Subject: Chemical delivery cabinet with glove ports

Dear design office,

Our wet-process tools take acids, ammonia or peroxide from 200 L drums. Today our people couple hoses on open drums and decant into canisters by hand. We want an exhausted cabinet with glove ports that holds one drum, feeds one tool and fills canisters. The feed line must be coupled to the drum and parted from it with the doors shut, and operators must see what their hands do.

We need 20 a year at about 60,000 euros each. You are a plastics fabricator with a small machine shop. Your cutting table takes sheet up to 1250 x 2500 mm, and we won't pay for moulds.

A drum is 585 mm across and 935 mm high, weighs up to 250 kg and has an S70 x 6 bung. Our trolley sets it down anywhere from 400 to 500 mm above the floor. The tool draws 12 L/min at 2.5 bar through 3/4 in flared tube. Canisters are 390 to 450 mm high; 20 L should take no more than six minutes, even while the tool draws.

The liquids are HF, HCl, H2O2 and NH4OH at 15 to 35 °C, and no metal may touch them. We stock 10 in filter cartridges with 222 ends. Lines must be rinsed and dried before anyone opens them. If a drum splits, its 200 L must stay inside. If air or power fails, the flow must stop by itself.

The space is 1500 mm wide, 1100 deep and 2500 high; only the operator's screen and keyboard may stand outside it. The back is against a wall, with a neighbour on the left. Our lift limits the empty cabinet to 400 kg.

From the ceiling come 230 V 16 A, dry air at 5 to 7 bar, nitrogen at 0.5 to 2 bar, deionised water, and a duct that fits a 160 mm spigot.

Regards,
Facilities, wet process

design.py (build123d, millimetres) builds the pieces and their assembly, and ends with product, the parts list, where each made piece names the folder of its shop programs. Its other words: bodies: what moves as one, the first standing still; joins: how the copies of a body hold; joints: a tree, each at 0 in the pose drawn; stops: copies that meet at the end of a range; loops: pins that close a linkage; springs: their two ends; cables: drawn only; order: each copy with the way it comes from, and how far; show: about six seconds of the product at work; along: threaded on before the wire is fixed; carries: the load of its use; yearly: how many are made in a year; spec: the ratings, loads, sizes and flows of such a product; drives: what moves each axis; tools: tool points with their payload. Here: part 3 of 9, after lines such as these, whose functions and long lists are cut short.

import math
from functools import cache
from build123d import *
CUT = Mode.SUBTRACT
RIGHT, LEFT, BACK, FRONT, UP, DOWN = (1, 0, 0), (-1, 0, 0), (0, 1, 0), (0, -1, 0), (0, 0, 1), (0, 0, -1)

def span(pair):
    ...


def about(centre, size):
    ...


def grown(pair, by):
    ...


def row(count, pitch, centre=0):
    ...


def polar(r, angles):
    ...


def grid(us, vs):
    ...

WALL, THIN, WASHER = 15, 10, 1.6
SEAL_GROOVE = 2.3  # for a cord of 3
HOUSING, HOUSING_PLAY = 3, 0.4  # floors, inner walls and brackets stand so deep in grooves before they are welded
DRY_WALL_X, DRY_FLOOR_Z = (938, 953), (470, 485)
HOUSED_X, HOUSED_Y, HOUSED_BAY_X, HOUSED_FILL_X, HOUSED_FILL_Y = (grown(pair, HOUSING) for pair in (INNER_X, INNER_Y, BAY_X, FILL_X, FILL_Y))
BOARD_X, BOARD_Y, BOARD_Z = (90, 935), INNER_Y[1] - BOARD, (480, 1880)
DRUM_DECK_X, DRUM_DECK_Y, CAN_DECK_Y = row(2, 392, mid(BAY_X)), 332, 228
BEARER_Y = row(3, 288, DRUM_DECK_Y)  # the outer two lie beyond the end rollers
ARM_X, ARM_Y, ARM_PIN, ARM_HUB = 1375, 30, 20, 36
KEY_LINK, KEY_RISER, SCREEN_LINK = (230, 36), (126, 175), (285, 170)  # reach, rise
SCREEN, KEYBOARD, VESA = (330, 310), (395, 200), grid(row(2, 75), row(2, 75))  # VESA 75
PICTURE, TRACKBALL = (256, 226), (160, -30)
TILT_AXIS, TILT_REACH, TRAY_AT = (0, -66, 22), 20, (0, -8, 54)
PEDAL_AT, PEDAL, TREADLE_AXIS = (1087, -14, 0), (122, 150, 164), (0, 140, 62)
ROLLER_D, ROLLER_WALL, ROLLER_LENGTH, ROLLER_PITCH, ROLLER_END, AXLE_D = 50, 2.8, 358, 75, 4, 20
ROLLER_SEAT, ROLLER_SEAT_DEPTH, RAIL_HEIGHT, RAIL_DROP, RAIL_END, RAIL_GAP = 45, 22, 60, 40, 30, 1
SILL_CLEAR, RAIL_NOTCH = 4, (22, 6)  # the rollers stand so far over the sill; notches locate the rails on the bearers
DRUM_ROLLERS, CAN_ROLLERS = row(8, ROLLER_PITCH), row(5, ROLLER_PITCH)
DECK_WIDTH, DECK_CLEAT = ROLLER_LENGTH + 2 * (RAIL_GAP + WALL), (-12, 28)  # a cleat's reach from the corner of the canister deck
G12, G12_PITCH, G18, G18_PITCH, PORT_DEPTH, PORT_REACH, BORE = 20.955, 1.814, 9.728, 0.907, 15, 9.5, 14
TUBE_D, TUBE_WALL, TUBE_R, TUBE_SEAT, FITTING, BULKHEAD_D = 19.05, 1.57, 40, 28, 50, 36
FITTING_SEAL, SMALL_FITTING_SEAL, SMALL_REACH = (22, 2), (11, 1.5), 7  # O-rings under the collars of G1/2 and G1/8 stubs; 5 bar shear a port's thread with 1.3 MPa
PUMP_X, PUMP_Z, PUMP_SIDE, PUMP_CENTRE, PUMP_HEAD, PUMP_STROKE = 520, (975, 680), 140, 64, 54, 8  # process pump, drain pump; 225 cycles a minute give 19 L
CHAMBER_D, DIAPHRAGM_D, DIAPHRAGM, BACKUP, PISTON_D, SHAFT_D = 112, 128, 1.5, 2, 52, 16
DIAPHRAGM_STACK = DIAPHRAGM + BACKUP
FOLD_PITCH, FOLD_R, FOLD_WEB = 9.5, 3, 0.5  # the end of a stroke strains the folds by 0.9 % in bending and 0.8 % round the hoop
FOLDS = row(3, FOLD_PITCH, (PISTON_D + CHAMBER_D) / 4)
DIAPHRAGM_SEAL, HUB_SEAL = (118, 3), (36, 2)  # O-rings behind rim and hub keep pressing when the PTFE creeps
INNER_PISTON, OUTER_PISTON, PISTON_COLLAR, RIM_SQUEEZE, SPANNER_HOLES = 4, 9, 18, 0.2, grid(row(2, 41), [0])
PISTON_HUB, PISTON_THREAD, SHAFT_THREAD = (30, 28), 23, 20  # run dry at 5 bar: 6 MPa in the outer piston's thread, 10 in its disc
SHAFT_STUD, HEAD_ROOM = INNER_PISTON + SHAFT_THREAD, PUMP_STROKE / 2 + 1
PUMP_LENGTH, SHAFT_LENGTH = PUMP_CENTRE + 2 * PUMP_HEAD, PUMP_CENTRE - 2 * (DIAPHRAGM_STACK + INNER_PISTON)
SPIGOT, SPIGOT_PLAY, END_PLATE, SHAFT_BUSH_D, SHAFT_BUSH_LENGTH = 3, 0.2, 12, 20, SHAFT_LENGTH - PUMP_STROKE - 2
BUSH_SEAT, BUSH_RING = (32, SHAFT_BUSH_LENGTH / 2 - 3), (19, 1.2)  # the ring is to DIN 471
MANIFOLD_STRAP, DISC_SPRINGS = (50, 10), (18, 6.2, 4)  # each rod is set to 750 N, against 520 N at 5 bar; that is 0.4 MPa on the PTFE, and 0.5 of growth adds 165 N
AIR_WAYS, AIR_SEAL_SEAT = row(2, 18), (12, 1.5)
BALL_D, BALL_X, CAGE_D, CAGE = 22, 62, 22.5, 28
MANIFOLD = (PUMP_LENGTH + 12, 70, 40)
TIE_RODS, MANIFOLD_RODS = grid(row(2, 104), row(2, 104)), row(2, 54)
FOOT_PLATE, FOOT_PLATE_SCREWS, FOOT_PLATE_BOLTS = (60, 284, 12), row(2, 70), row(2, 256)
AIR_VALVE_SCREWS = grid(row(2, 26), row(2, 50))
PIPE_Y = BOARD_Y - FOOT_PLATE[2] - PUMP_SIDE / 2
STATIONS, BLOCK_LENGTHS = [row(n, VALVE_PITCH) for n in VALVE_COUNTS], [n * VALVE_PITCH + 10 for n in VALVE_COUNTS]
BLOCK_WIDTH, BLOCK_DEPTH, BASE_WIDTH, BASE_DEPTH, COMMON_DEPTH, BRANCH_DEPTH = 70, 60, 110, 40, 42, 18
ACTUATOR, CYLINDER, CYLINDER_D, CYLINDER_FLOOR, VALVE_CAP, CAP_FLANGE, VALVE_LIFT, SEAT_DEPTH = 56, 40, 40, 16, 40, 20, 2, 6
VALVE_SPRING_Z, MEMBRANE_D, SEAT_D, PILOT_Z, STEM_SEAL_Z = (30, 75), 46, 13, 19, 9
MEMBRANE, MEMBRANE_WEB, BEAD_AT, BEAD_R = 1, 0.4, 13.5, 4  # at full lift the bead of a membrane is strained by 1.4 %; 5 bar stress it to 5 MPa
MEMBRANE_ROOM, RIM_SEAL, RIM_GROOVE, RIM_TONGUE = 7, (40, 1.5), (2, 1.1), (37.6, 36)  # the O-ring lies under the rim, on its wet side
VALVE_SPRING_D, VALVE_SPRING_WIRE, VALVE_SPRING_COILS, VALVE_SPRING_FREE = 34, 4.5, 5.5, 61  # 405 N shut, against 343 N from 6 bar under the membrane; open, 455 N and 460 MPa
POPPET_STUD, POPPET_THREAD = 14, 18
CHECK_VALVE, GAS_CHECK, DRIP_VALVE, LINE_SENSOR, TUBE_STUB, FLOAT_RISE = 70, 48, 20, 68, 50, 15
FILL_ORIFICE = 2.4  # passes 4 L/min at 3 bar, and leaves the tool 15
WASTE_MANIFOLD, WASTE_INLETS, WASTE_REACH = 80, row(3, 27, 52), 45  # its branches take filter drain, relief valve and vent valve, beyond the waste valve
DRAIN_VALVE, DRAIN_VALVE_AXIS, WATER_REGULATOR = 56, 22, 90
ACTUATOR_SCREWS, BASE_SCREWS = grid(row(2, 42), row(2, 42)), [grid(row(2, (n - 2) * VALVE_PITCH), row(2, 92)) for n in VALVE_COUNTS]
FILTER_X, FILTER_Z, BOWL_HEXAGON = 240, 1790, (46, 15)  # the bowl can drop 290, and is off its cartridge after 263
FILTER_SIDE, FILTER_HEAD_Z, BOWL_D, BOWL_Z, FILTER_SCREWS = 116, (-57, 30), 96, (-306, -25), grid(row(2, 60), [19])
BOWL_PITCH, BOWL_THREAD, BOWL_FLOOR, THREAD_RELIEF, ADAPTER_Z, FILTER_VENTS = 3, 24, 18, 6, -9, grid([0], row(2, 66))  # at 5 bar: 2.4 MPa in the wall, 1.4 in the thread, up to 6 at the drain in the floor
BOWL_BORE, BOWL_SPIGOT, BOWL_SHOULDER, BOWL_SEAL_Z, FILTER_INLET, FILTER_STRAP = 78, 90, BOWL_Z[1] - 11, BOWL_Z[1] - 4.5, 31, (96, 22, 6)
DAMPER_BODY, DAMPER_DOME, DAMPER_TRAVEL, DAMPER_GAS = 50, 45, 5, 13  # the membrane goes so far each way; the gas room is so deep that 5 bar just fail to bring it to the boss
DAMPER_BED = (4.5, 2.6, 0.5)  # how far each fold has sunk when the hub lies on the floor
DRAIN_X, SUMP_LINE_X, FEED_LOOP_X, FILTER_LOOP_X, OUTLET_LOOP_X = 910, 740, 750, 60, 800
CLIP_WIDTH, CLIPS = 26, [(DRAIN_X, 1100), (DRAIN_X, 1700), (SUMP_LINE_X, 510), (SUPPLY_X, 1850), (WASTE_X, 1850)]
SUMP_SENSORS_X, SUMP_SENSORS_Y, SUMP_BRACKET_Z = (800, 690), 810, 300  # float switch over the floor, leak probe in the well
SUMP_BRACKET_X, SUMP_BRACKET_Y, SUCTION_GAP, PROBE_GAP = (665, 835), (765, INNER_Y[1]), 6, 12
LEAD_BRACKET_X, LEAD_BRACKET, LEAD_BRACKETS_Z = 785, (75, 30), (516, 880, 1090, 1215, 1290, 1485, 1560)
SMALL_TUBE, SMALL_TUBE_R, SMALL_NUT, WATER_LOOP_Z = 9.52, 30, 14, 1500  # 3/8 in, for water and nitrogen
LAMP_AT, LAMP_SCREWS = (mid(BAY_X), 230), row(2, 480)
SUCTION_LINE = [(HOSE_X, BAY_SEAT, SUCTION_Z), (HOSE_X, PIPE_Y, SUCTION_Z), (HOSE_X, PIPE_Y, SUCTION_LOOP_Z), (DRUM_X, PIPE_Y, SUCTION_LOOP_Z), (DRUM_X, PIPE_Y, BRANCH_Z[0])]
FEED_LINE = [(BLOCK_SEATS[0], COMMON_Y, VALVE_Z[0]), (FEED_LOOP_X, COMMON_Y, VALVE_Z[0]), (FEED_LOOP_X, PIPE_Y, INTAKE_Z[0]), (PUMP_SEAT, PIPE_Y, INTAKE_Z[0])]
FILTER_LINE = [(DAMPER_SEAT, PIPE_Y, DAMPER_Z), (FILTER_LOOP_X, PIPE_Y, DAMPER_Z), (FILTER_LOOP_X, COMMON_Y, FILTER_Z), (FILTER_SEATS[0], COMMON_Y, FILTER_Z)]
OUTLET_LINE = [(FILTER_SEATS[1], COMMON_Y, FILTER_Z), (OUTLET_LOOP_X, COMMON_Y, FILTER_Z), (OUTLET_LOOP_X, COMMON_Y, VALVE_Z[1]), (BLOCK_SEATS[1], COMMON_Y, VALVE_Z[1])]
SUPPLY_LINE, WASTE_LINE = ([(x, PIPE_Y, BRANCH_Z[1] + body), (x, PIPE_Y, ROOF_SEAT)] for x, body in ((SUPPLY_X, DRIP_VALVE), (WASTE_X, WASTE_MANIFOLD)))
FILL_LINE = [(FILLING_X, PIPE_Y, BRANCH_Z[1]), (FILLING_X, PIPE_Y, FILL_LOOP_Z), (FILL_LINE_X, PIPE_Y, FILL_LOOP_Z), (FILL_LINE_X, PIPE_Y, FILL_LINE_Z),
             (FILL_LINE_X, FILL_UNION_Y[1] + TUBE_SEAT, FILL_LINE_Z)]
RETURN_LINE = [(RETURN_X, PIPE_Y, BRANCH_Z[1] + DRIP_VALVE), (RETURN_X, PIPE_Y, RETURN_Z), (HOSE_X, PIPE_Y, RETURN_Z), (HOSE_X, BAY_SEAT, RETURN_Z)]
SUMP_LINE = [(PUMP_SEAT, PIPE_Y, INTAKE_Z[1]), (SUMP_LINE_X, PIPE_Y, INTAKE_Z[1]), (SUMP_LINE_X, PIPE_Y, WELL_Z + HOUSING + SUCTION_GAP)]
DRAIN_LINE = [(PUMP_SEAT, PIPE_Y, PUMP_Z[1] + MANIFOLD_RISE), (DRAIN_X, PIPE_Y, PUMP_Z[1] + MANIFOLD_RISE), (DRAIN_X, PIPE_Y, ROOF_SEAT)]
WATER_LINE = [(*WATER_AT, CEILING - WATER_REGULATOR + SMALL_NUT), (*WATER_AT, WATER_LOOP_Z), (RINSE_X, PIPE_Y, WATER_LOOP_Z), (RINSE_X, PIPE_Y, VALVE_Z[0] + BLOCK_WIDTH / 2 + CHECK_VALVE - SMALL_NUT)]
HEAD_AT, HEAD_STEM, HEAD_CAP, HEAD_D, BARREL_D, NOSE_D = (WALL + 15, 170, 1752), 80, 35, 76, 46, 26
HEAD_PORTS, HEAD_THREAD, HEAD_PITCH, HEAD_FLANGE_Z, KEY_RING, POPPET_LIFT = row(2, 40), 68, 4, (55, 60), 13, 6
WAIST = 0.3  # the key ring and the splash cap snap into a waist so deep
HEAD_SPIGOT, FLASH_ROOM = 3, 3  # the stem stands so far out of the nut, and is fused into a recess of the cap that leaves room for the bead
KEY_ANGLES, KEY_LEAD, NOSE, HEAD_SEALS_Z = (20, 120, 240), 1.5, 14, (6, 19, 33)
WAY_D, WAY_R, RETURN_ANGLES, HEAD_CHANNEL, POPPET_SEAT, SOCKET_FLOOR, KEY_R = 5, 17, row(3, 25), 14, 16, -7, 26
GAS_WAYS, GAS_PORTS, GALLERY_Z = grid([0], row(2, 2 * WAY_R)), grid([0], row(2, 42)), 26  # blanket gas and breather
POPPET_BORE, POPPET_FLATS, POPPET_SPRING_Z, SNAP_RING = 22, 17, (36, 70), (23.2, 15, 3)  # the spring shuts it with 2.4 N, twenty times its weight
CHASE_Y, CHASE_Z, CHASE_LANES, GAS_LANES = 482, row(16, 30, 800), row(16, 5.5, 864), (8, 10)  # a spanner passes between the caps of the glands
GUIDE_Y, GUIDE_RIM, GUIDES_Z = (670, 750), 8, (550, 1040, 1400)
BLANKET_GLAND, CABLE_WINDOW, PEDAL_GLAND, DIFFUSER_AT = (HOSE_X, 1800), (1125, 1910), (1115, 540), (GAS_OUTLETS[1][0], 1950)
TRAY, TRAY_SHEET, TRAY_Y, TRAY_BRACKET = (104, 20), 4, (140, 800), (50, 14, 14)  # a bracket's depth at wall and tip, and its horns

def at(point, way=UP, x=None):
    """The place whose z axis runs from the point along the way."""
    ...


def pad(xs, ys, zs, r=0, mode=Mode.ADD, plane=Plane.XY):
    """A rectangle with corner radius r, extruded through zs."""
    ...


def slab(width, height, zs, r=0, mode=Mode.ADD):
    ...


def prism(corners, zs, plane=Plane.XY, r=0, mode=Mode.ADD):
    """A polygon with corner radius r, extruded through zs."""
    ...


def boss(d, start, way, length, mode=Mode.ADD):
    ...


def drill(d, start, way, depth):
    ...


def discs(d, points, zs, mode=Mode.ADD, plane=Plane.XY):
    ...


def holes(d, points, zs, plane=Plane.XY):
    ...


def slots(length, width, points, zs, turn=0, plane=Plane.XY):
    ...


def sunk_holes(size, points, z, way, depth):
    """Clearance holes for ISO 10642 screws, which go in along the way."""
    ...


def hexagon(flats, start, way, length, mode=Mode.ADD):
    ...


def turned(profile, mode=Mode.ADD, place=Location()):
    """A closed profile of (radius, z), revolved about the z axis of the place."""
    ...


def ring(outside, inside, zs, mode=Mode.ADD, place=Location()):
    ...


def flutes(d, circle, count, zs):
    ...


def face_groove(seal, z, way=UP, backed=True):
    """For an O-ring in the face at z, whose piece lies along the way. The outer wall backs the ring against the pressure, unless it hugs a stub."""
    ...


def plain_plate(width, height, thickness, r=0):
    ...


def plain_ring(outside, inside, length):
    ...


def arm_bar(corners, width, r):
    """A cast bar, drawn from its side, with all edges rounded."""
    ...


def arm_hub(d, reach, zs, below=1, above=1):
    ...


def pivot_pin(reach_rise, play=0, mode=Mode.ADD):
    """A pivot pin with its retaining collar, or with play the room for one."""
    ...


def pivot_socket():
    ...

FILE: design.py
def make_keyboard():
    with BuildPart() as part:
        slab(*KEYBOARD, (0, 14), 12)
        fillet(part.edges().group_by(Axis.Z)[-1], 3)
        pad(about(-30, 308), about(0, 148), (12, 14), 3, CUT)
        with BuildSketch(Plane.XY.offset(12)) as keys:
            with Locations(*grid(row(16, 19, -30), row(5, 24, 12)), *grid([*row(4, 19, -144), *row(6, 19, 65)], [-60])):
                Rectangle(16, 20)
            with Locations((-49, -60)):
                Rectangle(111, 20)
        extrude(keys.sketch, 3.5)
        holes(30, [TRACKBALL], (10, 14))
        holes(4, VESA, (0, 8))
    return part.part


def make_trackball():
    with BuildPart() as part:
        turned([(0, 0), (15, 0), (15, 5, 0.8), (12, 5), (12, 14, 8.5), (0, 14)])
    return part.part


def make_screen_link():
    reach, rise = SCREEN_LINK
    with BuildPart() as part:
        add(arm_bar([(-10, 50), (4, 12), (52, 12, 20), (reach - 50, rise - 40, 40), (reach + 6, rise - 32), (reach + 6, rise - 2), (reach - 140, rise - 2, 40)], 28, 6))
        arm_hub(ARM_HUB, 0, (0, 58), above=8)
        arm_hub(ARM_HUB, reach, (rise - 40, rise), below=5)
        pivot_pin(SCREEN_LINK)
        pivot_socket()
    return part.part


def make_screen_knuckle():
    with BuildPart() as part:
        boss(ARM_HUB, (0, 0, 0), UP, 34)
        pad(about(0, 26), (TILT_AXIS[1], 0), about(TILT_AXIS[2], 18))
        boss(20, (-18, *TILT_AXIS[1:]), RIGHT, 36)
        boss(10, (-25, *TILT_AXIS[1:]), RIGHT, 50)
        pivot_socket()
    return part.part


def make_screen_bracket():
    """Origin on the tilt axis, z toward the screen."""
    with BuildPart() as part:
        slab(95, 95, (TILT_REACH - 4, TILT_REACH), 8)
        for xs in ((-24.05, -18.05), (18.05, 24.05)):
            pad(about(0, 22), (-11, TILT_REACH), xs, 4, plane=Plane.YZ)
        drill(10.06, (-25, 0, 0), RIGHT, 50)
        holes(4.5, VESA, (TILT_REACH - 4, TILT_REACH))
    return part.part


def make_screen():
    with BuildPart() as part:
        slab(240, 210, (0, 27), 12)
        slab(*SCREEN, (27, 45), 9)
        chamfer(part.edges().group_by(Axis.Z)[-1], 2)
        slab(SCREEN[0] - 22, SCREEN[1] - 22, (44, 45), 2, CUT)
        slab(*PICTURE, (43, 44), mode=CUT)
        holes(4, VESA, (0, 8))
    return part.part


def make_screen_glass():
    return plain_plate(*PICTURE, 1)


# ---- Pedal, origin on the floor under its front edge

def make_pedal_base():
    width, length, _ = PEDAL
    with BuildPart() as part:
        pad(about(0, width), (0, length + 80), (0, 12), 14)
        for xs in ((-52, -44.1), (44.1, 52)):
            pad(xs, (length - 22, length), (12, TREADLE_AXIS[2] + 10))
        boss(8, (-50, *TREADLE_AXIS[1:]), RIGHT, 100)
    return part.part


def hood_form(wall):
    width, length, height = PEDAL
    with BuildPart() as part:
        top = height - wall
        prism([(10 - wall, 12 - wall), (-4 - wall, 40), (-6 - wall, top), (62, top - 4), (length + wall, top - 34), (length + wall, 12 - wall)], about(0, width - 2 * wall), Plane.YZ)
        fillet([e for e in part.edges() if e.center().Z > top - 25 and abs(e.center().X) > 1], 10 - wall)
    return part.part


def make_pedal_hood():
    with BuildPart() as part:
        add(hood_form(0))
        add(hood_form(3), mode=CUT)
    return part.part


def make_pedal_switch():
    length = PEDAL[1]
    with BuildPart() as part:
        prism([(length, 12), (length, 128), (length + 46, 128), (length + 76, 70), (length + 76, 12)], about(0, 100), Plane.YZ)
        chamfer(part.edges().group_by(Axis.Z)[-1], 4)
    return part.part


def make_pedal_treadle():
    """Origin on its pivot."""
    with BuildPart() as part:
        prism([(0, 8), (-120, -14), (-120, -26), (0, -8)], about(0, 88), Plane.YZ)
        boss(17, (-44, 0, 0), RIGHT, 88)
        for y in row(6, 16, -68):
            boss(5, (-40, y, 8 + y * 22 / 120), RIGHT, 80)  # tread
        drill(8.06, (-44, 0, 0), RIGHT, 88)
    return part.part


# ---- Roller decks: x along the rails, y up, z along the axles, origin amid the rollers

def deck_rail(rollers, bearers=()):
    width, depth = RAIL_NOTCH
    with BuildPart() as part:
        pad(grown((rollers[0], rollers[-1]), RAIL_END), (-RAIL_DROP - depth * bool(bearers), RAIL_HEIGHT - RAIL_DROP), (0, WALL), 4)
        for u in bearers:
            pad(about(u, width), (-RAIL_HEIGHT, -RAIL_DROP), (0, WALL), 3, CUT)
        holes(AXLE_D, grid(rollers, [0]), (0, WALL))
    return part.part


def make_drum_rail():
    return deck_rail(DRUM_ROLLERS, [y - DRUM_DECK_Y for y in BEARER_Y])


def make_canister_rail():
    return deck_rail(CAN_ROLLERS)


def make_deck_cleat():
    """Origin at the corner of the canister deck that it locates."""
    with BuildPart() as part:
        inside = (-HOUSING_PLAY, DECK_CLEAT[1])
        pad(DECK_CLEAT, DECK_CLEAT, (0, THIN), 4)
        pad(inside, inside, (0, THIN), mode=CUT)
        holes(8, [(0, 0)], (0, THIN))  # corner relief
    return part.part


@cache
def make_roller():
    with BuildPart() as part:
        end = ROLLER_LENGTH / 2 - ROLLER_END
        ring(ROLLER_D, ROLLER_D - 2 * ROLLER_WALL, (-end, end))
        for s in (-1, 1):
            drill(ROLLER_SEAT, (0, 0, s * end), (0, 0, -s), ROLLER_SEAT_DEPTH)
    return part.part


def make_roller_bush():
    with BuildPart() as part:
        bore, seat = AXLE_D / 2 + 0.15, ROLLER_SEAT / 2 + 0.045
        turned([(bore, 0), (ROLLER_D / 2, 0), (ROLLER_D / 2, ROLLER_END), (seat, ROLLER_END), (seat, 22), (seat - 1, 24), (bore, 24)])
    return part.part


def make_roller_axle():
    with BuildPart() as part:
        discs(AXLE_D, [(0, 0)], about(0, DECK_WIDTH))
    return part.part


# ---- Double diaphragm pump, air driven: z along the shaft, y up, x to the rear.

def make_pump_centre_block():
    half, side = PUMP_CENTRE / 2 + SPIGOT, PUMP_SIDE / 2
    with BuildPart() as part:
        slab(PUMP_SIDE, PUMP_SIDE, (-half, half), 8)
        floor, rim, bore = (SHAFT_LENGTH - PUMP_STROKE) / 2, PUMP_CENTRE / 2 - DIAPHRAGM_STACK + RIM_SQUEEZE, SHAFT_BUSH_D / 2
        recess, seat = BUSH_SEAT[0] / 2, BUSH_SEAT[1]
        chamber = [(0, seat - 1), (bore, seat - 1), (bore + 1, seat), (recess, seat), (recess, floor), (CHAMBER_D / 2, floor), (CHAMBER_D / 2, rim), (DIAPHRAGM_D / 2, rim),
                   (DIAPHRAGM_D / 2, half), (0, half)]
        for s, way in zip((-1, 1), AIR_WAYS):
            turned([(r, s * z) for r, z in chamber], CUT)
            face_groove(DIAPHRAGM_SEAL, s * rim, (0, 0, -s))
            drill(6, (-side, 0, way), RIGHT, 33)  # air from the spool valve
            drill(AIR_SEAL_SEAT[0], (-side, 0, way), RIGHT, AIR_SEAL_SEAT[1])
            drill(5.5, (-42, 0, s * floor), (0, 0, -s), floor - abs(way))
        holes(SHAFT_BUSH_D, [(0, 0)], (-half, half))
        holes(9, TIE_RODS, (-half, half))
        for v in FOOT_PLATE_SCREWS:
            drill(8, (side, v, 0), LEFT, 22)
        for u, v in AIR_VALVE_SCREWS:
            drill(5, (-side, v, u), RIGHT, 14)
    return part.part


def make_shaft_bush():
    """Pressed into the centre block, and kept there by its flange and a ring. Its mouths lead the shaft's seal in."""
    with BuildPart() as part:
        bore, seat, flange, shoulder, end = SHAFT_D / 2, SHAFT_BUSH_D / 2 + 0.045, BUSH_SEAT[0] / 2 - 3, BUSH_SEAT[1], SHAFT_BUSH_LENGTH / 2
        turned([(bore, end - 1.5), (bore + 0.6, end), (flange, end), (flange, shoulder), (seat, shoulder), (seat, 0.5 - end), (seat - 0.3, -end), (bore + 0.6, -end), (bore, 1.5 - end)])
        ring(2 * flange, BUSH_RING[0], (-shoulder - BUSH_RING[1] - 0.1, -shoulder), CUT)
    return part.part


def make_bush_ring():
    bore, thickness = BUSH_RING
    with BuildPart() as part:
        eyes = polar(bore / 2 + 2, row(2, 24, 90))
        discs(bore + 4.2, [(0, -0.5)], (0, thickness))
        discs(4.2, eyes, (0, thickness))
        holes(bore, [(0, 0)], (0, thickness))
        holes(2, eyes, (0, thickness))
        pad(about(0, 1), (0, bore), (0, thickness), mode=CUT)
    return part.part


def ball_cage(place):
    """A bore that guides the ball, and four flutes that pass the liquid round it."""
    holes(CAGE_D, [(0, 0)], (0, CAGE), Plane(place))
    holes(10, grid(row(2, 14), row(2, 14)), (0, CAGE), Plane(place))


def make_pump_head():
    """Origin on the spigot that centres it and clamps the diaphragm."""
    side, ball = PUMP_SIDE / 2, BALL_X - PUMP_CENTRE / 2
    with BuildPart() as part:
        slab(PUMP_SIDE, PUMP_SIDE, (SPIGOT, PUMP_HEAD), 8)
        discs(DIAPHRAGM_D - SPIGOT_PLAY, [(0, 0)], (0, SPIGOT))
        holes(CHAMBER_D, [(0, 0)], (0, OUTER_PISTON + HEAD_ROOM))
        holes(PISTON_HUB[0] + 6, [(0, 0)], (0, PISTON_HUB[1] + HEAD_ROOM))
        holes(BORE, [(0, -42), (0, 42)], (0, ball))
        ball_cage(at((0, -side, ball), BACK))
        drill(BORE, (0, side, ball), FRONT, 35)
        for y, way in ((-side, BACK), (side, FRONT)):
            ring(39, 31, (0, SEAL_GROOVE), CUT, at((0, y, ball), way))
        holes(9, TIE_RODS, (0, PUMP_HEAD))
        for u in MANIFOLD_RODS:
            drill(6.6, (u, -side, ball), BACK, PUMP_SIDE)
    return part.part


def make_end_plate():
    """Spreads the pull of the tie rods over a PTFE body, which would creep under their washers."""
    with BuildPart() as part:
        slab(PUMP_SIDE, PUMP_SIDE, (0, END_PLATE), 8)
        holes(9, TIE_RODS, (0, END_PLATE))
    return part.part


def pump_manifold(cages):
    """Origin on the face that seats on the heads; the port is at +x."""
    length, width, height = MANIFOLD
    with BuildPart() as part:
        slab(length, width, (0, height), 6)
        holes(BORE, grid((-BALL_X, BALL_X), [0]), (0, CAGE))
        for x in cages:
            ball_cage(Pos(x, 0, 0))
        drill(BORE, (length / 2, 0, height / 2), LEFT, length / 2 + BALL_X)
        drill(G12, (length / 2, 0, height / 2), LEFT, PORT_DEPTH)
        holes(6.6, grid((-BALL_X, BALL_X), MANIFOLD_RODS), (0, height))
    return part.part


def make_suction_manifold():
    return pump_manifold([])


def make_discharge_manifold():
    return pump_manifold([-BALL_X, BALL_X])


def make_manifold_strap():
    """Spreads the pull of two rods over the PTFE manifold."""
    width, thickness = MANIFOLD_STRAP
    with BuildPart() as part:
        slab(width, MANIFOLD[1], (0, thickness), 6)
        holes(6.6, grid([0], MANIFOLD_RODS), (0, thickness))
    return part.part


def beaded(radii, thickness, free, beads, bead_r, web):
    """Hub and rim are clamped; the thin web between them bends in its hollow beads, so that the PTFE isn't stretched."""
    with BuildPart() as part:
        with BuildSketch(Plane.XZ) as section:
            with Locations((radii[0], 0)):
                Rectangle(span(radii), thickness, align=Align.MIN)
            with Locations((free[0], web)):
                Rectangle(span(free), thickness, align=Align.MIN, mode=CUT)
            with Locations(*grid(beads, [0])):
                Circle(bead_r + web)
                Circle(bead_r, mode=CUT)
            split(bisect_by=Plane.ZX)
        revolve(section.sketch, Axis.Z)
    return part.part


def diaphragm(bore):
    return beaded((bore / 2, (DIAPHRAGM_D - SPIGOT_PLAY) / 2), DIAPHRAGM, (PISTON_D / 2, CHAMBER_D / 2), FOLDS, FOLD_R, FOLD_WEB)


def make_pump_diaphragm():
    """Its folds bulge toward the liquid, and their feet stand on the back-up diaphragm."""
    return diaphragm(PISTON_COLLAR + 0.5)


def make_backup_diaphragm():
    """Bears the pressure either way: 5 bar pull it with 16 N/mm."""
    return plain_ring(DIAPHRAGM_D - SPIGOT_PLAY, PISTON_COLLAR + 0.5, BACKUP)


def make_pump_shaft():
    with BuildPart() as part:
        r, shoulder = SHAFT_D / 2 - 0.05, SHAFT_LENGTH / 2
        end = [(r, shoulder - 0.5), (r - 0.5, shoulder), (5, shoulder), (5, shoulder + SHAFT_STUD - 1), (4, shoulder + SHAFT_STUD), (0, shoulder + SHAFT_STUD)]
        turned([*end, *[(u, -z) for u, z in reversed(end)]])
        ring(SHAFT_D, 12.6, about(0, 2.6), CUT)
    return part.part


def make_inner_piston():
    with BuildPart() as part:
        turned([(5.25, 0), (PISTON_D / 2, 0), (PISTON_D / 2, INNER_PISTON, 1), (5.25, INNER_PISTON)])
        face_groove(HUB_SEAL, INNER_PISTON, DOWN)
    return part.part

def make_outer_piston():
    """Its collar draws the inner piston against the shaft, and so sets the squeeze on the diaphragm. Its blind thread keeps the liquid from the steel."""
    with BuildPart() as part:
        collar, step, rim, hub, top = PISTON_COLLAR / 2, RIM_SQUEEZE - DIAPHRAGM_STACK, PISTON_D / 2, PISTON_HUB[0] / 2, PISTON_HUB[1]
        turned([(0, step), (collar, step), (collar, 0), (rim, 0), (rim, OUTER_PISTON - 2), (rim - 2, OUTER_PISTON), (hub, OUTER_PISTON, 2), (hub, top - 2), (hub - 2, top), (0, top)])
        holes(10, [(0, 0)], (step, PISTON_THREAD))
        holes(5, SPANNER_HOLES, (OUTER_PISTON - 5, OUTER_PISTON))
    return part.part


def make_check_ball():
    with BuildPart() as part:
        Sphere(BALL_D / 2)
    return part.part


def make_pump_air_valve():
    with BuildPart() as part:
        slab(50, 64, (0, 25), 4)
        boss(18, (0, -32, 13), FRONT, 26)  # silencer
        boss(13, (0, 32, 13), BACK, 14)
        holes(5.5, AIR_VALVE_SCREWS, (0, 25))
    return part.part


def make_foot_plate():
    width, length, thickness = FOOT_PLATE
    with BuildPart() as part:
        slab(width, length, (0, thickness), 8)
        holes(9, grid([0], FOOT_PLATE_BOLTS), (0, thickness))
        sunk_holes(8, grid([0], FOOT_PLATE_SCREWS), 0, UP, thickness)
    return part.part


# ---- Pulsation damper and filter: origin on the axis of their ports.

def through_ports(length, z=0):
    for s in (-1, 1):
        drill(G12, (s * length / 2, 0, z), (-s, 0, 0), PORT_DEPTH)


def make_damper_body():
    """Its stepped floor bears the hub and each fold of the membrane when the liquid is let down."""
    half, rim = DAMPER_BODY / 2, DAMPER_BODY / 2 + SPIGOT
    with BuildPart() as part:
        slab(PUMP_SIDE, PUMP_SIDE, (-half, half), 8)
        discs(DIAPHRAGM_D - SPIGOT_PLAY, [(0, 0)], (half, half + SPIGOT))
        holes(PISTON_D, [(0, 0)], (rim - DAMPER_TRAVEL, rim))
        for outside, sunk in zip((*[2 * fold + FOLD_PITCH for fold in FOLDS[:-1]], CHAMBER_D), DAMPER_BED):
            ring(outside, PISTON_D, (rim + DIAPHRAGM - FOLD_R - FOLD_WEB - sunk, rim), CUT)
        holes(4, grid(row(2, PISTON_D + 4.5), [0]), (0, half))
        holes(10, grid(row(3, 16), [0]), (0, half))
        drill(BORE, (-PUMP_SIDE / 2, 0, 0), RIGHT, PUMP_SIDE)
        through_ports(PUMP_SIDE)
        holes(9, TIE_RODS, (-half, half))
        for u in FOOT_PLATE_SCREWS:
            drill(8, (u, PUMP_SIDE / 2, 0), FRONT, 22)
    return part.part


def make_damper_membrane():
    """The gas fills its folds, which bulge toward the liquid: the charge pulls them with 1.6 MPa."""
    return diaphragm(0)


def make_damper_dome():
    with BuildPart() as part:
        slab(PUMP_SIDE, PUMP_SIDE, (0, DAMPER_DOME), 8)
        holes(DIAPHRAGM_D, [(0, 0)], (0, SPIGOT + DIAPHRAGM - RIM_SQUEEZE))
        face_groove(DIAPHRAGM_SEAL, SPIGOT + DIAPHRAGM - RIM_SQUEEZE)
        holes(CHAMBER_D, [(0, 0)], (0, SPIGOT + DIAPHRAGM + DAMPER_TRAVEL))
        ring(CHAMBER_D, PISTON_D, (0, DAMPER_GAS), CUT)
        holes(5, [(0, 0)], (0, DAMPER_DOME))
        holes(G18, [(0, 0)], (DAMPER_DOME - PORT_DEPTH, DAMPER_DOME))
        holes(9, TIE_RODS, (0, DAMPER_DOME))
    return part.part


def make_charge_valve():
    """Shuts in 115 mL of nitrogen at 2.4 bar; 3 bar of liquid lift the membrane 3.3 off its floor. Its gauge faces the front."""
    with BuildPart() as part:
        small_stub()
        turned([(0, 9), (7, 9), (7, 32), (4, 32), (4, 37), (5, 37), (5, 47, 1), (0, 47)])
        boss(8, (0, 0, 22), FRONT, 12)
        boss(27, (0, -12, 22), FRONT, 12)
    return part.part


def make_filter_head():
    half = FILTER_SIDE / 2
    with BuildPart() as part:
        slab(FILTER_SIDE, FILTER_SIDE, FILTER_HEAD_Z, 8)
        seat, step = BOWL_SPIGOT / 2, BOWL_SHOULDER + 0.5
        turned([(0, FILTER_HEAD_Z[0]), (BOWL_D / 2, FILTER_HEAD_Z[0]), (BOWL_D / 2, step), (seat + 0.8, step), (seat, step + 2), (seat, BOWL_Z[1]), (0, BOWL_Z[1])], CUT)
        holes(BOWL_D + 1, [(0, 0)], (step - THREAD_RELIEF, step))
        holes(44, [(0, 0)], (BOWL_Z[1], ADAPTER_Z))  # takes a 222 cartridge adapter
        holes(8, FILTER_VENTS, (BOWL_Z[1], FILTER_HEAD_Z[1]))  # to vent valve and relief valve, ahead of the cartridge
        holes(G12, FILTER_VENTS, (FILTER_HEAD_Z[1] - PORT_DEPTH, FILTER_HEAD_Z[1]))
        holes(BORE, [(-FILTER_INLET, 0), (0, 0)], (BOWL_Z[1], BORE / 2 + 1))
        drill(BORE, (-half, 0, 0), RIGHT, half - FILTER_INLET)
        drill(BORE, (half, 0, 0), LEFT, half)
        through_ports(FILTER_SIDE)
        holes(10, FILTER_SCREWS, (-half, half), Plane.XZ)  # ISO 273 coarse, for M8
    return part.part


def make_filter_strap():
    """Spreads the pull of the screws over the PTFE head."""
    width, height, thickness = FILTER_STRAP
    with BuildPart() as part:
        pad(about(0, width), about(FILTER_SCREWS[0][1], height), (0, thickness), 4)
        holes(9, FILTER_SCREWS, (0, thickness))
    return part.part


def make_filter_bowl():
    foot, rim = BOWL_Z
    with BuildPart() as part:
        r, spigot, bore = BOWL_D / 2, BOWL_SPIGOT / 2 - 0.1, BOWL_BORE / 2
        turned([(0, foot), (r - 6, foot), (r, foot + 6), (r, BOWL_SHOULDER - 2), (r - 2, BOWL_SHOULDER), (spigot, BOWL_SHOULDER), (spigot, rim - 0.5), (spigot - 0.5, rim), (bore, rim),
                (bore, foot + BOWL_FLOOR), (0, foot + BOWL_FLOOR)])
        ring(BOWL_SPIGOT, BOWL_SPIGOT - 2 * SEAL_GROOVE, about(BOWL_SEAL_Z, 4), CUT)
        ring(BOWL_D, BOWL_D - 4, (BOWL_SHOULDER - BOWL_THREAD - THREAD_RELIEF, BOWL_SHOULDER - BOWL_THREAD), CUT)
        flats, height = BOWL_HEXAGON
        hexagon(flats, (0, 0, foot), DOWN, height)
        drill(G18, (0, 0, foot - height), UP, PORT_DEPTH)
        drill(6, (0, 0, foot - height), UP, height + BOWL_FLOOR)  # drains the bowl before it is unscrewed
    return part.part


def make_filter_drain_body():
    """Lets the pressure down to waste, and lets rinse water and purge gas empty the bowl."""
    with BuildPart() as part:
        small_stub()
        slab(24, 24, about(DRAIN_VALVE_AXIS, 26), 4)
        small_nut(Pos(0, 0, DRAIN_VALVE))
        holes(6, [(0, 0)], (-SMALL_REACH, DRAIN_VALVE))
        drill(16.06, (0, -8.03, DRAIN_VALVE_AXIS), BACK, 16.06)
        drill(8.06, (0, 12, DRAIN_VALVE_AXIS), FRONT, 5)
    return part.part


def make_filter_drain_plug():
    """Drawn shut."""
    with BuildPart() as part:
        boss(16, (0, -8, 0), BACK, 16)
        boss(8, (0, 8, 0), BACK, 10)
        pad((-10, 28), about(0, 10), (-25, -17), 4, plane=Plane.XZ)
        drill(6, (-9, 0, 0), RIGHT, 18)
    return part.part


def make_filter_cartridge():
    with BuildPart() as part:
        foot = BOWL_Z[0] + BOWL_FLOOR
        turned([(0, foot), (34, foot), (34, -34), (22, -34), (22, ADAPTER_Z), (15, ADAPTER_Z), (15, foot + 8), (0, foot + 8)])
        slab(70, 12, (foot, foot + 3), mode=CUT)  # lets the bowl drain
        holes(8, grid([0], row(8, 28, -160)), (-35, 35), Plane.XZ)
    return part.part


# ---- Valve blocks with spring-closed diaphragm valves: origin on the seats of their membranes, z along the stems.

def valve_block(k):
    length, width, depth = BLOCK_LENGTHS[k], BLOCK_WIDTH, BLOCK_DEPTH
    with BuildPart() as part:
        slab(length, width, (-depth, SPIGOT), 4)
        holes(MEMBRANE_D, grid(STATIONS[k], [0]), (0, SPIGOT))
        for x in STATIONS[k]:
            turned([(0, 0), (18, 0), (18, -26), (9, -26), (9, -SEAT_DEPTH), (SEAT_D / 2, -SEAT_DEPTH), (SEAT_D / 2, -COMMON_DEPTH), (0, -COMMON_DEPTH)], CUT, Pos(x, 0, 0))
            ring(sum(RIM_SEAL) + RIM_GROOVE[0], sum(RIM_SEAL) - RIM_GROOVE[0], (-RIM_GROOVE[1], 0), CUT, Pos(x, 0, 0))
            drill(BORE, (x, width / 2, -BRANCH_DEPTH), FRONT, 21)
            drill(G12, (x, width / 2, -BRANCH_DEPTH), FRONT, PORT_DEPTH)
        drill(BORE, (-length / 2, 0, -COMMON_DEPTH), RIGHT, length)
        through_ports(length, -COMMON_DEPTH)
        holes(6.6, [(x + u, v) for x in STATIONS[k] for u, v in ACTUATOR_SCREWS], (-depth, SPIGOT))
    return part.part


def make_valve_block():
    return valve_block(0)


def make_outlet_valve_block():
    return valve_block(1)


def valve_base(k):
    with BuildPart() as part:
        slab(BLOCK_LENGTHS[k], BASE_WIDTH, (0, BASE_DEPTH), 6)
        holes(6, [(x + u, v) for x in STATIONS[k] for u, v in ACTUATOR_SCREWS], (BASE_DEPTH - 30, BASE_DEPTH))
        holes(6.6, BASE_SCREWS[k], (0, BASE_DEPTH))
    return part.part


def make_valve_base():
    return valve_base(0)


def make_outlet_valve_base():
    return valve_base(1)


def make_valve_poppet():
    with BuildPart() as part:
        turned([(0, -SEAT_DEPTH), (8.5, -SEAT_DEPTH), (9, 0.5 - SEAT_DEPTH), (9, 0), (3, 0), (3, POPPET_STUD - 0.5), (2.5, POPPET_STUD), (0, POPPET_STUD)])
    return part.part


def make_valve_membrane():
    return beaded((3, (MEMBRANE_D - SPIGOT_PLAY) / 2), MEMBRANE, about(BEAD_AT, 2 * BEAD_R), [BEAD_AT], BEAD_R, MEMBRANE_WEB)


def make_valve_cylinder():
    """Its spigot centres it in the block and backs the rim of the membrane against the O-ring; its tongue bites into that rim."""
    with BuildPart() as part:
        guide, bore = SHAFT_D / 2, CYLINDER_D / 2
        slab(ACTUATOR, ACTUATOR, (SPIGOT, CYLINDER), 6)
        discs(MEMBRANE_D - SPIGOT_PLAY, [(0, 0)], (MEMBRANE, SPIGOT))
        ring(*RIM_TONGUE, (MEMBRANE - RIM_SQUEEZE, MEMBRANE))
        turned([(0, 0), (18, 0), (18, MEMBRANE_ROOM), (guide, MEMBRANE_ROOM), (guide, CYLINDER_FLOOR - 1), (guide + 1, CYLINDER_FLOOR),
                (bore, CYLINDER_FLOOR), (bore, CYLINDER - 1), (bore + 1, CYLINDER), (0, CYLINDER)], CUT)
        holes(6.6, ACTUATOR_SCREWS, (0, CYLINDER))
        drill(5, (0, -ACTUATOR / 2, PILOT_Z), BACK, 10)
        drill(2, (0, -ACTUATOR / 2, 5.5), BACK, 12)  # weep hole behind the membrane
    return part.part


def make_valve_piston():
    seat, roof = VALVE_SPRING_Z
    with BuildPart() as part:
        stem, head, top = SHAFT_D / 2 - 0.05, CYLINDER_D / 2 - 0.1, CYLINDER + VALVE_CAP
        turned([(3, MEMBRANE + 1), (4, MEMBRANE), (stem - 0.5, MEMBRANE), (stem, MEMBRANE + 0.5), (stem, seat - 8), (head, seat - 8), (head, seat), (7, seat),
                (7, roof - VALVE_LIFT), (3.9, roof - VALVE_LIFT), (3.9, top - 0.5), (3.4, top), (0, top), (0, POPPET_THREAD), (3, POPPET_THREAD)])
        ring(SHAFT_D, 12.6, about(STEM_SEAL_Z, 2.6), CUT)
        ring(CYLINDER_D, 36.6, about(seat - 4, 2.6), CUT)
    return part.part


def make_valve_spring():
    return plain_ring(VALVE_SPRING_D, VALVE_SPRING_D - 2 * VALVE_SPRING_WIRE, span(VALVE_SPRING_Z))


def make_valve_cap():
    with BuildPart() as part:
        slab(ACTUATOR, ACTUATOR, (0, CAP_FLANGE), 6)
        discs(46, [(0, 0)], (CAP_FLANGE, VALVE_CAP))
        discs(CYLINDER_D - SPIGOT_PLAY, [(0, 0)], (-SPIGOT, 0))
        holes(VALVE_SPRING_D + 1.5, [(0, 0)], (-SPIGOT, VALVE_SPRING_Z[1] - CYLINDER))
        holes(8, [(0, 0)], (0, VALVE_CAP))
        holes(2, [(0, 8)], (0, VALVE_CAP))  # vent
        holes(6.6, ACTUATOR_SCREWS, (0, VALVE_CAP))
    return part.part


# ---- Fittings, sensors and lines: origin on the face that they screw against

def flare_end(place=Location()):
    """Nose and fluted nut of a 3/4 in flare joint."""
    turned([(0, 0), (12, 0), (12, 14), (17, 14), (17, FITTING - 6), (13, FITTING), (TUBE_D / 2, FITTING), (TUBE_D / 2, TUBE_SEAT), (0, TUBE_SEAT)], place=place)


def port_stub(d=G12, reach=PORT_REACH, flats=27, seal=FITTING_SEAL):
    """A parallel thread to ISO 228, and a collar with the groove for its O-ring."""
    hexagon(flats, (0, 0, 3), UP, 6)
    boss(seal[0] + 4 * seal[1], (0, 0, 0), UP, 3)
    boss(d, (0, 0, 0), DOWN, reach)
    face_groove(seal, 0, backed=False)


def small_stub():
    port_stub(G18, SMALL_REACH, 14, SMALL_FITTING_SEAL)


def small_nut(mouth):
    """Neck and nut of a 3/8 in flare joint, from its mouth inward."""
    turned([(0, -26), (8, -26), (8, -22), (11, -20), (11, 0), (SMALL_TUBE / 2, 0), (SMALL_TUBE / 2, -SMALL_NUT), (0, -SMALL_NUT)], place=mouth)


@cache
def make_flare_fitting():
    with BuildPart() as part:
        flare_end()
        port_stub()
        holes(BORE, [(0, 0)], (-PORT_DEPTH, FITTING))
    return part.part


def make_close_coupling():
    """Its tube stub goes straight into the flare nut of the next unit."""
    with BuildPart() as part:
        port_stub()
        boss(TUBE_D, (0, 0, 0), UP, TUBE_STUB)
        holes(BORE, [(0, 0)], (-PORT_DEPTH, TUBE_STUB))
    return part.part


def make_drip_valve():
    """Its spring keeps a hose from running out when the pump stops."""
    with BuildPart() as part:
        port_stub()
        discs(30, [(0, 0)], (9, DRIP_VALVE + 9))
        flare_end(Pos(0, 0, DRIP_VALVE))
        holes(BORE, [(0, 0)], (-PORT_DEPTH, DRIP_VALVE + FITTING))
    return part.part


def make_back_pressure_valve():
    """Passes to the drum only what the tool leaves over at 3 bar."""
    with BuildPart() as part:
        add(make_drip_valve())
        turned([(0, 10), (11, 10), (11, 45), (6, 48), (6, 58), (0, 58)], place=at((0, 0, 21), FRONT))  # spring bonnet
    return part.part


def make_fill_restrictor():
    with BuildPart() as part:
        add(make_flare_fitting())
        ring(BORE, FILL_ORIFICE, (0, 1.5))
    return part.part


def make_waste_manifold():
    with BuildPart() as part:
        port_stub()
        discs(26, [(0, 0)], (9, WASTE_MANIFOLD + 11))
        flare_end(Pos(0, 0, WASTE_MANIFOLD))
        for z in WASTE_INLETS:
            boss(16, (0, 0, z), LEFT, 20)
            small_nut(at((-WASTE_REACH, 0, z), LEFT))
            drill(6, (0, 0, z), LEFT, WASTE_REACH)
        holes(BORE, [(0, 0)], (-PORT_DEPTH, WASTE_MANIFOLD + FITTING))
    return part.part


def make_water_regulator():
    """Keeps the rinse water at 1 bar on the pump's suction side. Its tube stub stands in the nut of the water inlet."""
    with BuildPart() as part:
        boss(SMALL_TUBE, (0, 0, 0), UP, 26)
        slab(40, 30, (26, 66), 6)
        turned([(0, 15), (17, 15), (17, 32), (9, 36), (9, 48), (0, 48)], place=at((0, 0, 46), BACK))  # spring bonnet
        small_nut(Pos(0, 0, WATER_REGULATOR))
        holes(6, [(0, 0)], (0, WATER_REGULATOR))
    return part.part


def make_blanket_check_valve():
    """Keeps the drum's vapour out of the nitrogen."""
    with BuildPart() as part:
        small_stub()
        turned([(0, 9), (10, 9), (10, 28), (7, 30), (9.5, 32), (9.5, GAS_CHECK), (0, GAS_CHECK)])
        holes(WAY_D, [(0, 0)], (-SMALL_REACH, GAS_CHECK))
        drill(SMALL_TUBE, (0, 0, GAS_CHECK), DOWN, SMALL_NUT)
    return part.part


def make_drum_breather():
    """Lets the drum blow off into the exhausted bay, and draw from it if the blanket fails."""
    with BuildPart() as part:
        small_stub()
        turned([(0, 9), (10, 9), (10, 34, 2), (0, 34)])
        holes(WAY_D, [(0, 0)], (-SMALL_REACH, 31))
        drill(4, (-10, 0, 27), RIGHT, 20)
    return part.part


def make_bulkhead_union():
    with BuildPart() as part:
        flare_end()
        hexagon(41, (0, 0, 0), UP, 8)
        boss(BULKHEAD_D, (0, 0, 0), DOWN, WALL)
        flare_end(at((0, 0, -WALL), DOWN))
        holes(BORE, [(0, 0)], (-WALL - FITTING, FITTING))
    return part.part


def make_check_valve():
    with BuildPart() as part:
        port_stub()
        turned([(0, 9), (15, 9), (15, 44), (8, 48), (11, 50), (11, CHECK_VALVE), (0, CHECK_VALVE)])
        holes(6, [(0, 0)], (-PORT_DEPTH, CHECK_VALVE))
        drill(SMALL_TUBE, (0, 0, CHECK_VALVE), DOWN, SMALL_NUT)
    return part.part


def make_water_inlet():
    """A bulkhead union with a hexagon on top of the roof."""
    with BuildPart() as part:
        hexagon(19, (0, 0, 0), UP, SMALL_NUT)
        boss(16, (0, 0, 0), DOWN, WALL + SMALL_NUT)
        holes(SMALL_TUBE - 2 * TUBE_WALL, [(0, 0)], (-WALL, 0))
        for z, way in ((0, UP), (-WALL, DOWN)):
            drill(SMALL_TUBE, (0, 0, z), way, SMALL_NUT)
    return part.part


@cache
def make_line_sensor():
    with BuildPart() as part:
        port_stub()
        turned([(0, 9), (17, 9), (17, 52), (6, 56), (6, LINE_SENSOR), (0, LINE_SENSOR)])
    return part.part


def make_hand_valve_body():
    """Origin amid the ball; the tube stub at -z goes into a flare nut."""
    with BuildPart() as part:
        slab(44, 44, (-22, 22), 8)
        boss(TUBE_D, (0, 0, 0), DOWN, TUBE_STUB)
        flare_end(Pos(0, 0, 14))
        holes(BORE, [(0, 0)], (-TUBE_STUB, FITTING))
        drill(28.06, (0, -16.03, 0), BACK, 32.06)
        drill(12.06, (0, -22, 0), BACK, 8)
    return part.part


def make_hand_valve_plug():
    with BuildPart() as part:
        boss(28, (0, -16, 0), BACK, 32)
        boss(12, (0, -16, 0), FRONT, 14)
        pad(about(0, 14), (-30, 35), (28, 40), 6, plane=Plane.XZ)  # open or shut, the service panel passes it
        holes(BORE, [(0, 0)], (-15, 15))
    return part.part


@cache
def make_barrel_sensor(reach):
    """M18 barrel that reaches so far through its wall."""
    with BuildPart() as part:
        hexagon(24, (0, 0, 0), UP, 5)
        boss(16, (0, 0, 5), UP, 20)
        boss(18, (0, 0, 0), DOWN, reach)
    return part.part


def make_exhaust_sensor():
    """Hangs under the roof: the port in its side feels the bay, the one in its tip the room."""
    with BuildPart() as part:
        add(make_barrel_sensor(20))
        drill(3, (0, 0, -20), UP, 15)
        drill(3, (8, 0, 15), LEFT, 6)
    return part.part


def make_float_stem():
    with BuildPart() as part:
        hexagon(41, (0, 0, 0), UP, 8)
        turned([(0, 0), (BULKHEAD_D / 2, 0), (BULKHEAD_D / 2, -WALL), (4, -WALL), (4, -52), (8, -52), (8, -55), (4, -55), (4, -95), (8, -95), (8, -98), (0, -98)])
    return part.part


def make_float():
    with BuildPart() as part:
        ring(30, 8.6, (-95, -55 - FLOAT_RISE))
    return part.part


def make_sump_bracket():
    """Carries float switch and leak probe, and steadies the suction line over the well."""
    with BuildPart() as part:
        pad(SUMP_BRACKET_X, SUMP_BRACKET_Y, (0, WALL))
        for d, x in zip((BULKHEAD_D, 18), SUMP_SENSORS_X):
            holes(d, [(x, SUMP_SENSORS_Y)], (0, WALL))
        holes(19.5, [(SUMP_LINE_X, PIPE_Y)], (0, WALL))
    return part.part


def make_lead_bracket():
    """An eye behind the bay wall or under the roof, which bears a level run of pilot tubes or leads."""
    with BuildPart() as part:
        slab(*LEAD_BRACKET, (0, THIN), 2)
        slots(LEAD_BRACKET[0] - 16, 12, [(0, 0)], (0, THIN))
    return part.part


def make_tube_guide():
    """Gathers the pilot tubes and sensor leads on their way to the chase."""
    with BuildPart() as part:
        pad((CHASE_LANES[0] - 2 * GUIDE_RIM, DRY_WALL_X[0] + HOUSING), grown(GUIDE_Y, GUIDE_RIM), (0, THIN), 3)
        pad(grown((CHASE_LANES[0], CHASE_LANES[-1]), 8), GUIDE_Y, (0, THIN), 8, CUT)
    return part.part


def tray_slots(zs):
    """For the ties that hold the leads."""
    slots(20, 6, grid(row(3, 30), row(7, 90)), zs, 90)


def make_cable_tray():
    """PP sheet, folded hot. It carries the leads from the front controls through the fill wall to the electric enclosure."""
    width, height = TRAY
    with BuildPart() as part:
        ends = about(0, span(TRAY_Y))
        pad(about(0, width), (0, 2 * height), ends, 2 * TRAY_SHEET, plane=Plane.XZ)
        pad(about(0, width - 2 * TRAY_SHEET), (TRAY_SHEET, 3 * height), ends, TRAY_SHEET, CUT, Plane.XZ)
        split(bisect_by=Plane.XY.offset(height), keep=Keep.BOTTOM)
        tray_slots((0, TRAY_SHEET))
    return part.part


def make_tray_bracket():
    """Origin under the middle of the tray, which lies between its two horns."""
    (root, tip, horn), half, wall = TRAY_BRACKET, (TRAY[0] + HOUSING_PLAY) / 2, HOUSED_X[1] - CABLE_WINDOW[0]
    with BuildPart() as part:
        prism([(wall, -root), (wall, 0), (half + horn, 0, 5), (half + horn, horn, 2), (half, horn, 2), (half, 0, 5), (-half, 0, 5), (-half, horn, 2), (-half - horn, horn, 2), (-half - horn, -tip, 2)], (0, THIN))
    return part.part


def make_tube_clip():
    with BuildPart() as part:
        pad(about(0, CLIP_WIDTH), (-5, BOARD_Y + HOUSING - PIPE_Y), (0, THIN))
        holes(TUBE_D + 0.15, [(0, 0)], (0, THIN))
        pad(about(0, TUBE_D - 1), (-5, 0), (0, THIN), mode=CUT)
        slots(50, 8, [(0, 20)], (0, THIN), 90)
    return part.part


def make_lamp():
    with BuildPart() as part:
        slab(span(LAMP_SCREWS) + 20, 36, (0, 3), 6)
        pad(about(0, 32), (1, 26), about(0, span(LAMP_SCREWS) - 30), 10, plane=Plane.YZ)
        holes(4.5, grid(LAMP_SCREWS, [0]), (0, 3))
    return part.part


@cache
def gland(d):
    with BuildPart() as part:
        r, top = {12: (8.4, 22), 16: (10.5, 25), 20: (13, 28)}[d]
        hexagon(d + 3, (0, 0, 0), UP, 3.5)
        turned([(0, -8), (d / 2, -8), (d / 2, 5.5), (r, 5.5), (r, top - 6), (d / 2 - 0.4, top), (0, top)])
        holes(round(0.6 * d), [(0, 0)], (-8, top))
    return part.part


def bent_tube(corners, d=TUBE_D, radius=TUBE_R):
    """Origin at its first end."""
    path = [Vector(p) - Vector(corners[0]) for p in corners]
    with BuildPart() as part:
        with BuildLine() as line:
            FilletPolyline(*path, radius=radius) if len(path) > 2 else Line(*path)
        with BuildSketch(Plane(path[0], z_dir=path[1])) as section:
            Circle(d / 2)
            Circle(d / 2 - TUBE_WALL, mode=CUT)
        sweep(section.sketch, line.line)
    return part.part


def make_suction_line():
    return bent_tube(SUCTION_LINE)


def make_feed_line():
    return bent_tube(FEED_LINE)


def make_filter_line():
    return bent_tube(FILTER_LINE)


def make_outlet_line():
    return bent_tube(OUTLET_LINE)


def make_supply_line():
    return bent_tube(SUPPLY_LINE)


def make_waste_line():
    return bent_tube(WASTE_LINE)


def make_fill_line():
    return bent_tube(FILL_LINE)


def make_return_line():
    return bent_tube(RETURN_LINE)


def make_sump_line():
    return bent_tube(SUMP_LINE)


def make_drain_line():
    return bent_tube(DRAIN_LINE)


def make_water_line():
    return bent_tube(WATER_LINE, SMALL_TUBE, SMALL_TUBE_R)


# ---- Keyed drum head: origin at its tip

def make_head_stem():
    """Three O-rings part its ways: suction at the tip, return on the shoulder, and gas in a gallery between the two on the barrel."""
    with BuildPart() as part:
        nose, barrel, bore, (under, over), top = NOSE_D / 2 - 0.1, BARREL_D / 2 - 0.1, POPPET_BORE / 2, HEAD_FLANGE_Z, HEAD_STEM + HEAD_SPIGOT
        turned([(BORE / 2, 0), (nose - 1, 0), (nose, 2), (nose, NOSE), (barrel - 1, NOSE), (barrel, NOSE + 2), (barrel, under), (30, under), (30, over), (barrel, over), (barrel, top),
                (bore, top), (bore, POPPET_SEAT + bore - BORE / 2), (BORE / 2, POPPET_SEAT)])
        for d, z in zip((NOSE_D, BARREL_D, BARREL_D), HEAD_SEALS_Z):
            ring(d, d - 3.4, about(z, 2.6), CUT)
        ring(BARREL_D, BARREL_D - 3, about(GALLERY_Z, WAY_D + 2), CUT)
        ring(BARREL_D, 2 * (barrel - WAIST), (under - KEY_RING, under), CUT)
        holes(SNAP_RING[0] + 0.2, [(0, 0)], (POPPET_SPRING_Z[1] - 0.2, POPPET_SPRING_Z[1] + SNAP_RING[2]))
        holes(WAY_D, polar(WAY_R, RETURN_ANGLES), (NOSE, top))
        holes(WAY_D, GAS_WAYS, (GALLERY_Z - WAY_D / 2, top))
        for (u, v), way in zip(GAS_WAYS, (FRONT, BACK)):
            drill(WAY_D - 0.5, (u, v, GALLERY_Z), way, barrel - WAY_R)
    return part.part


def make_head_cap():
    with BuildPart() as part:
        turned([(0, 0), (HEAD_D / 2 - 6, 0), (HEAD_D / 2, 6), (HEAD_D / 2, HEAD_CAP - 1), (HEAD_D / 2 - 1, HEAD_CAP), (0, HEAD_CAP)])
        holes(BARREL_D + 2 * FLASH_ROOM, [(0, 0)], (0, HEAD_SPIGOT))
        holes(G12, grid(HEAD_PORTS, [0]), (HEAD_CAP - PORT_DEPTH, HEAD_CAP))
        holes(BORE, grid(HEAD_PORTS, [0]), (HEAD_SPIGOT + 4, HEAD_CAP))
        pad((-19, -3), about(0, 18), (0, HEAD_CHANNEL), 4, CUT)  # from the poppet to the suction port
        with BuildSketch() as return_channel:
            with BuildLine(mode=Mode.PRIVATE):
                middle = CenterArc((0, 0), WAY_R, RETURN_ANGLES[0], RETURN_ANGLES[-1] - RETURN_ANGLES[0])
            SlotArc(middle, WAY_D)
        extrude(return_channel.sketch, HEAD_CHANNEL, dir=UP, mode=CUT)
        holes(WAY_D, GAS_WAYS, (0, HEAD_CHANNEL + 3))
        holes(7, GAS_PORTS, (HEAD_SPIGOT + 4, HEAD_CAP))
        holes(G18, GAS_PORTS, (HEAD_CAP - PORT_DEPTH, HEAD_CAP))
    return part.part


def make_head_poppet():
    """Four ribs guide it in the stem and carry the spring; the liquid passes its flats. Its tail meets the cap at full lift."""
    with BuildPart() as part:
        rib, cone, seat, top = POPPET_BORE / 2 - 0.15, POPPET_SEAT - 1, POPPET_SPRING_Z[0], HEAD_STEM + HEAD_SPIGOT - POPPET_LIFT
        turned([(0, 2), (3, 2), (3, cone), (BORE / 2 - 1, cone), (rib, POPPET_SEAT + rib - BORE / 2), (rib, seat), (3, seat), (3, top), (0, top)])
        slab(POPPET_FLATS, POPPET_FLATS, (0, top), mode=Mode.INTERSECT)
        flutes(12, 20, 4, (seat - 12, seat))
    return part.part


def make_poppet_spring():
    return plain_ring(20, 14, span(POPPET_SPRING_Z))


def make_snap_ring():
    """Keeps spring and poppet down in the stem, clear of the hot plate that fuses the cap on."""
    outside, inside, thickness = SNAP_RING
    with BuildPart() as part:
        ring(outside, inside, (0, thickness))
        pad(about(0, 5), (0, outside), (0, thickness), mode=CUT)
    return part.part
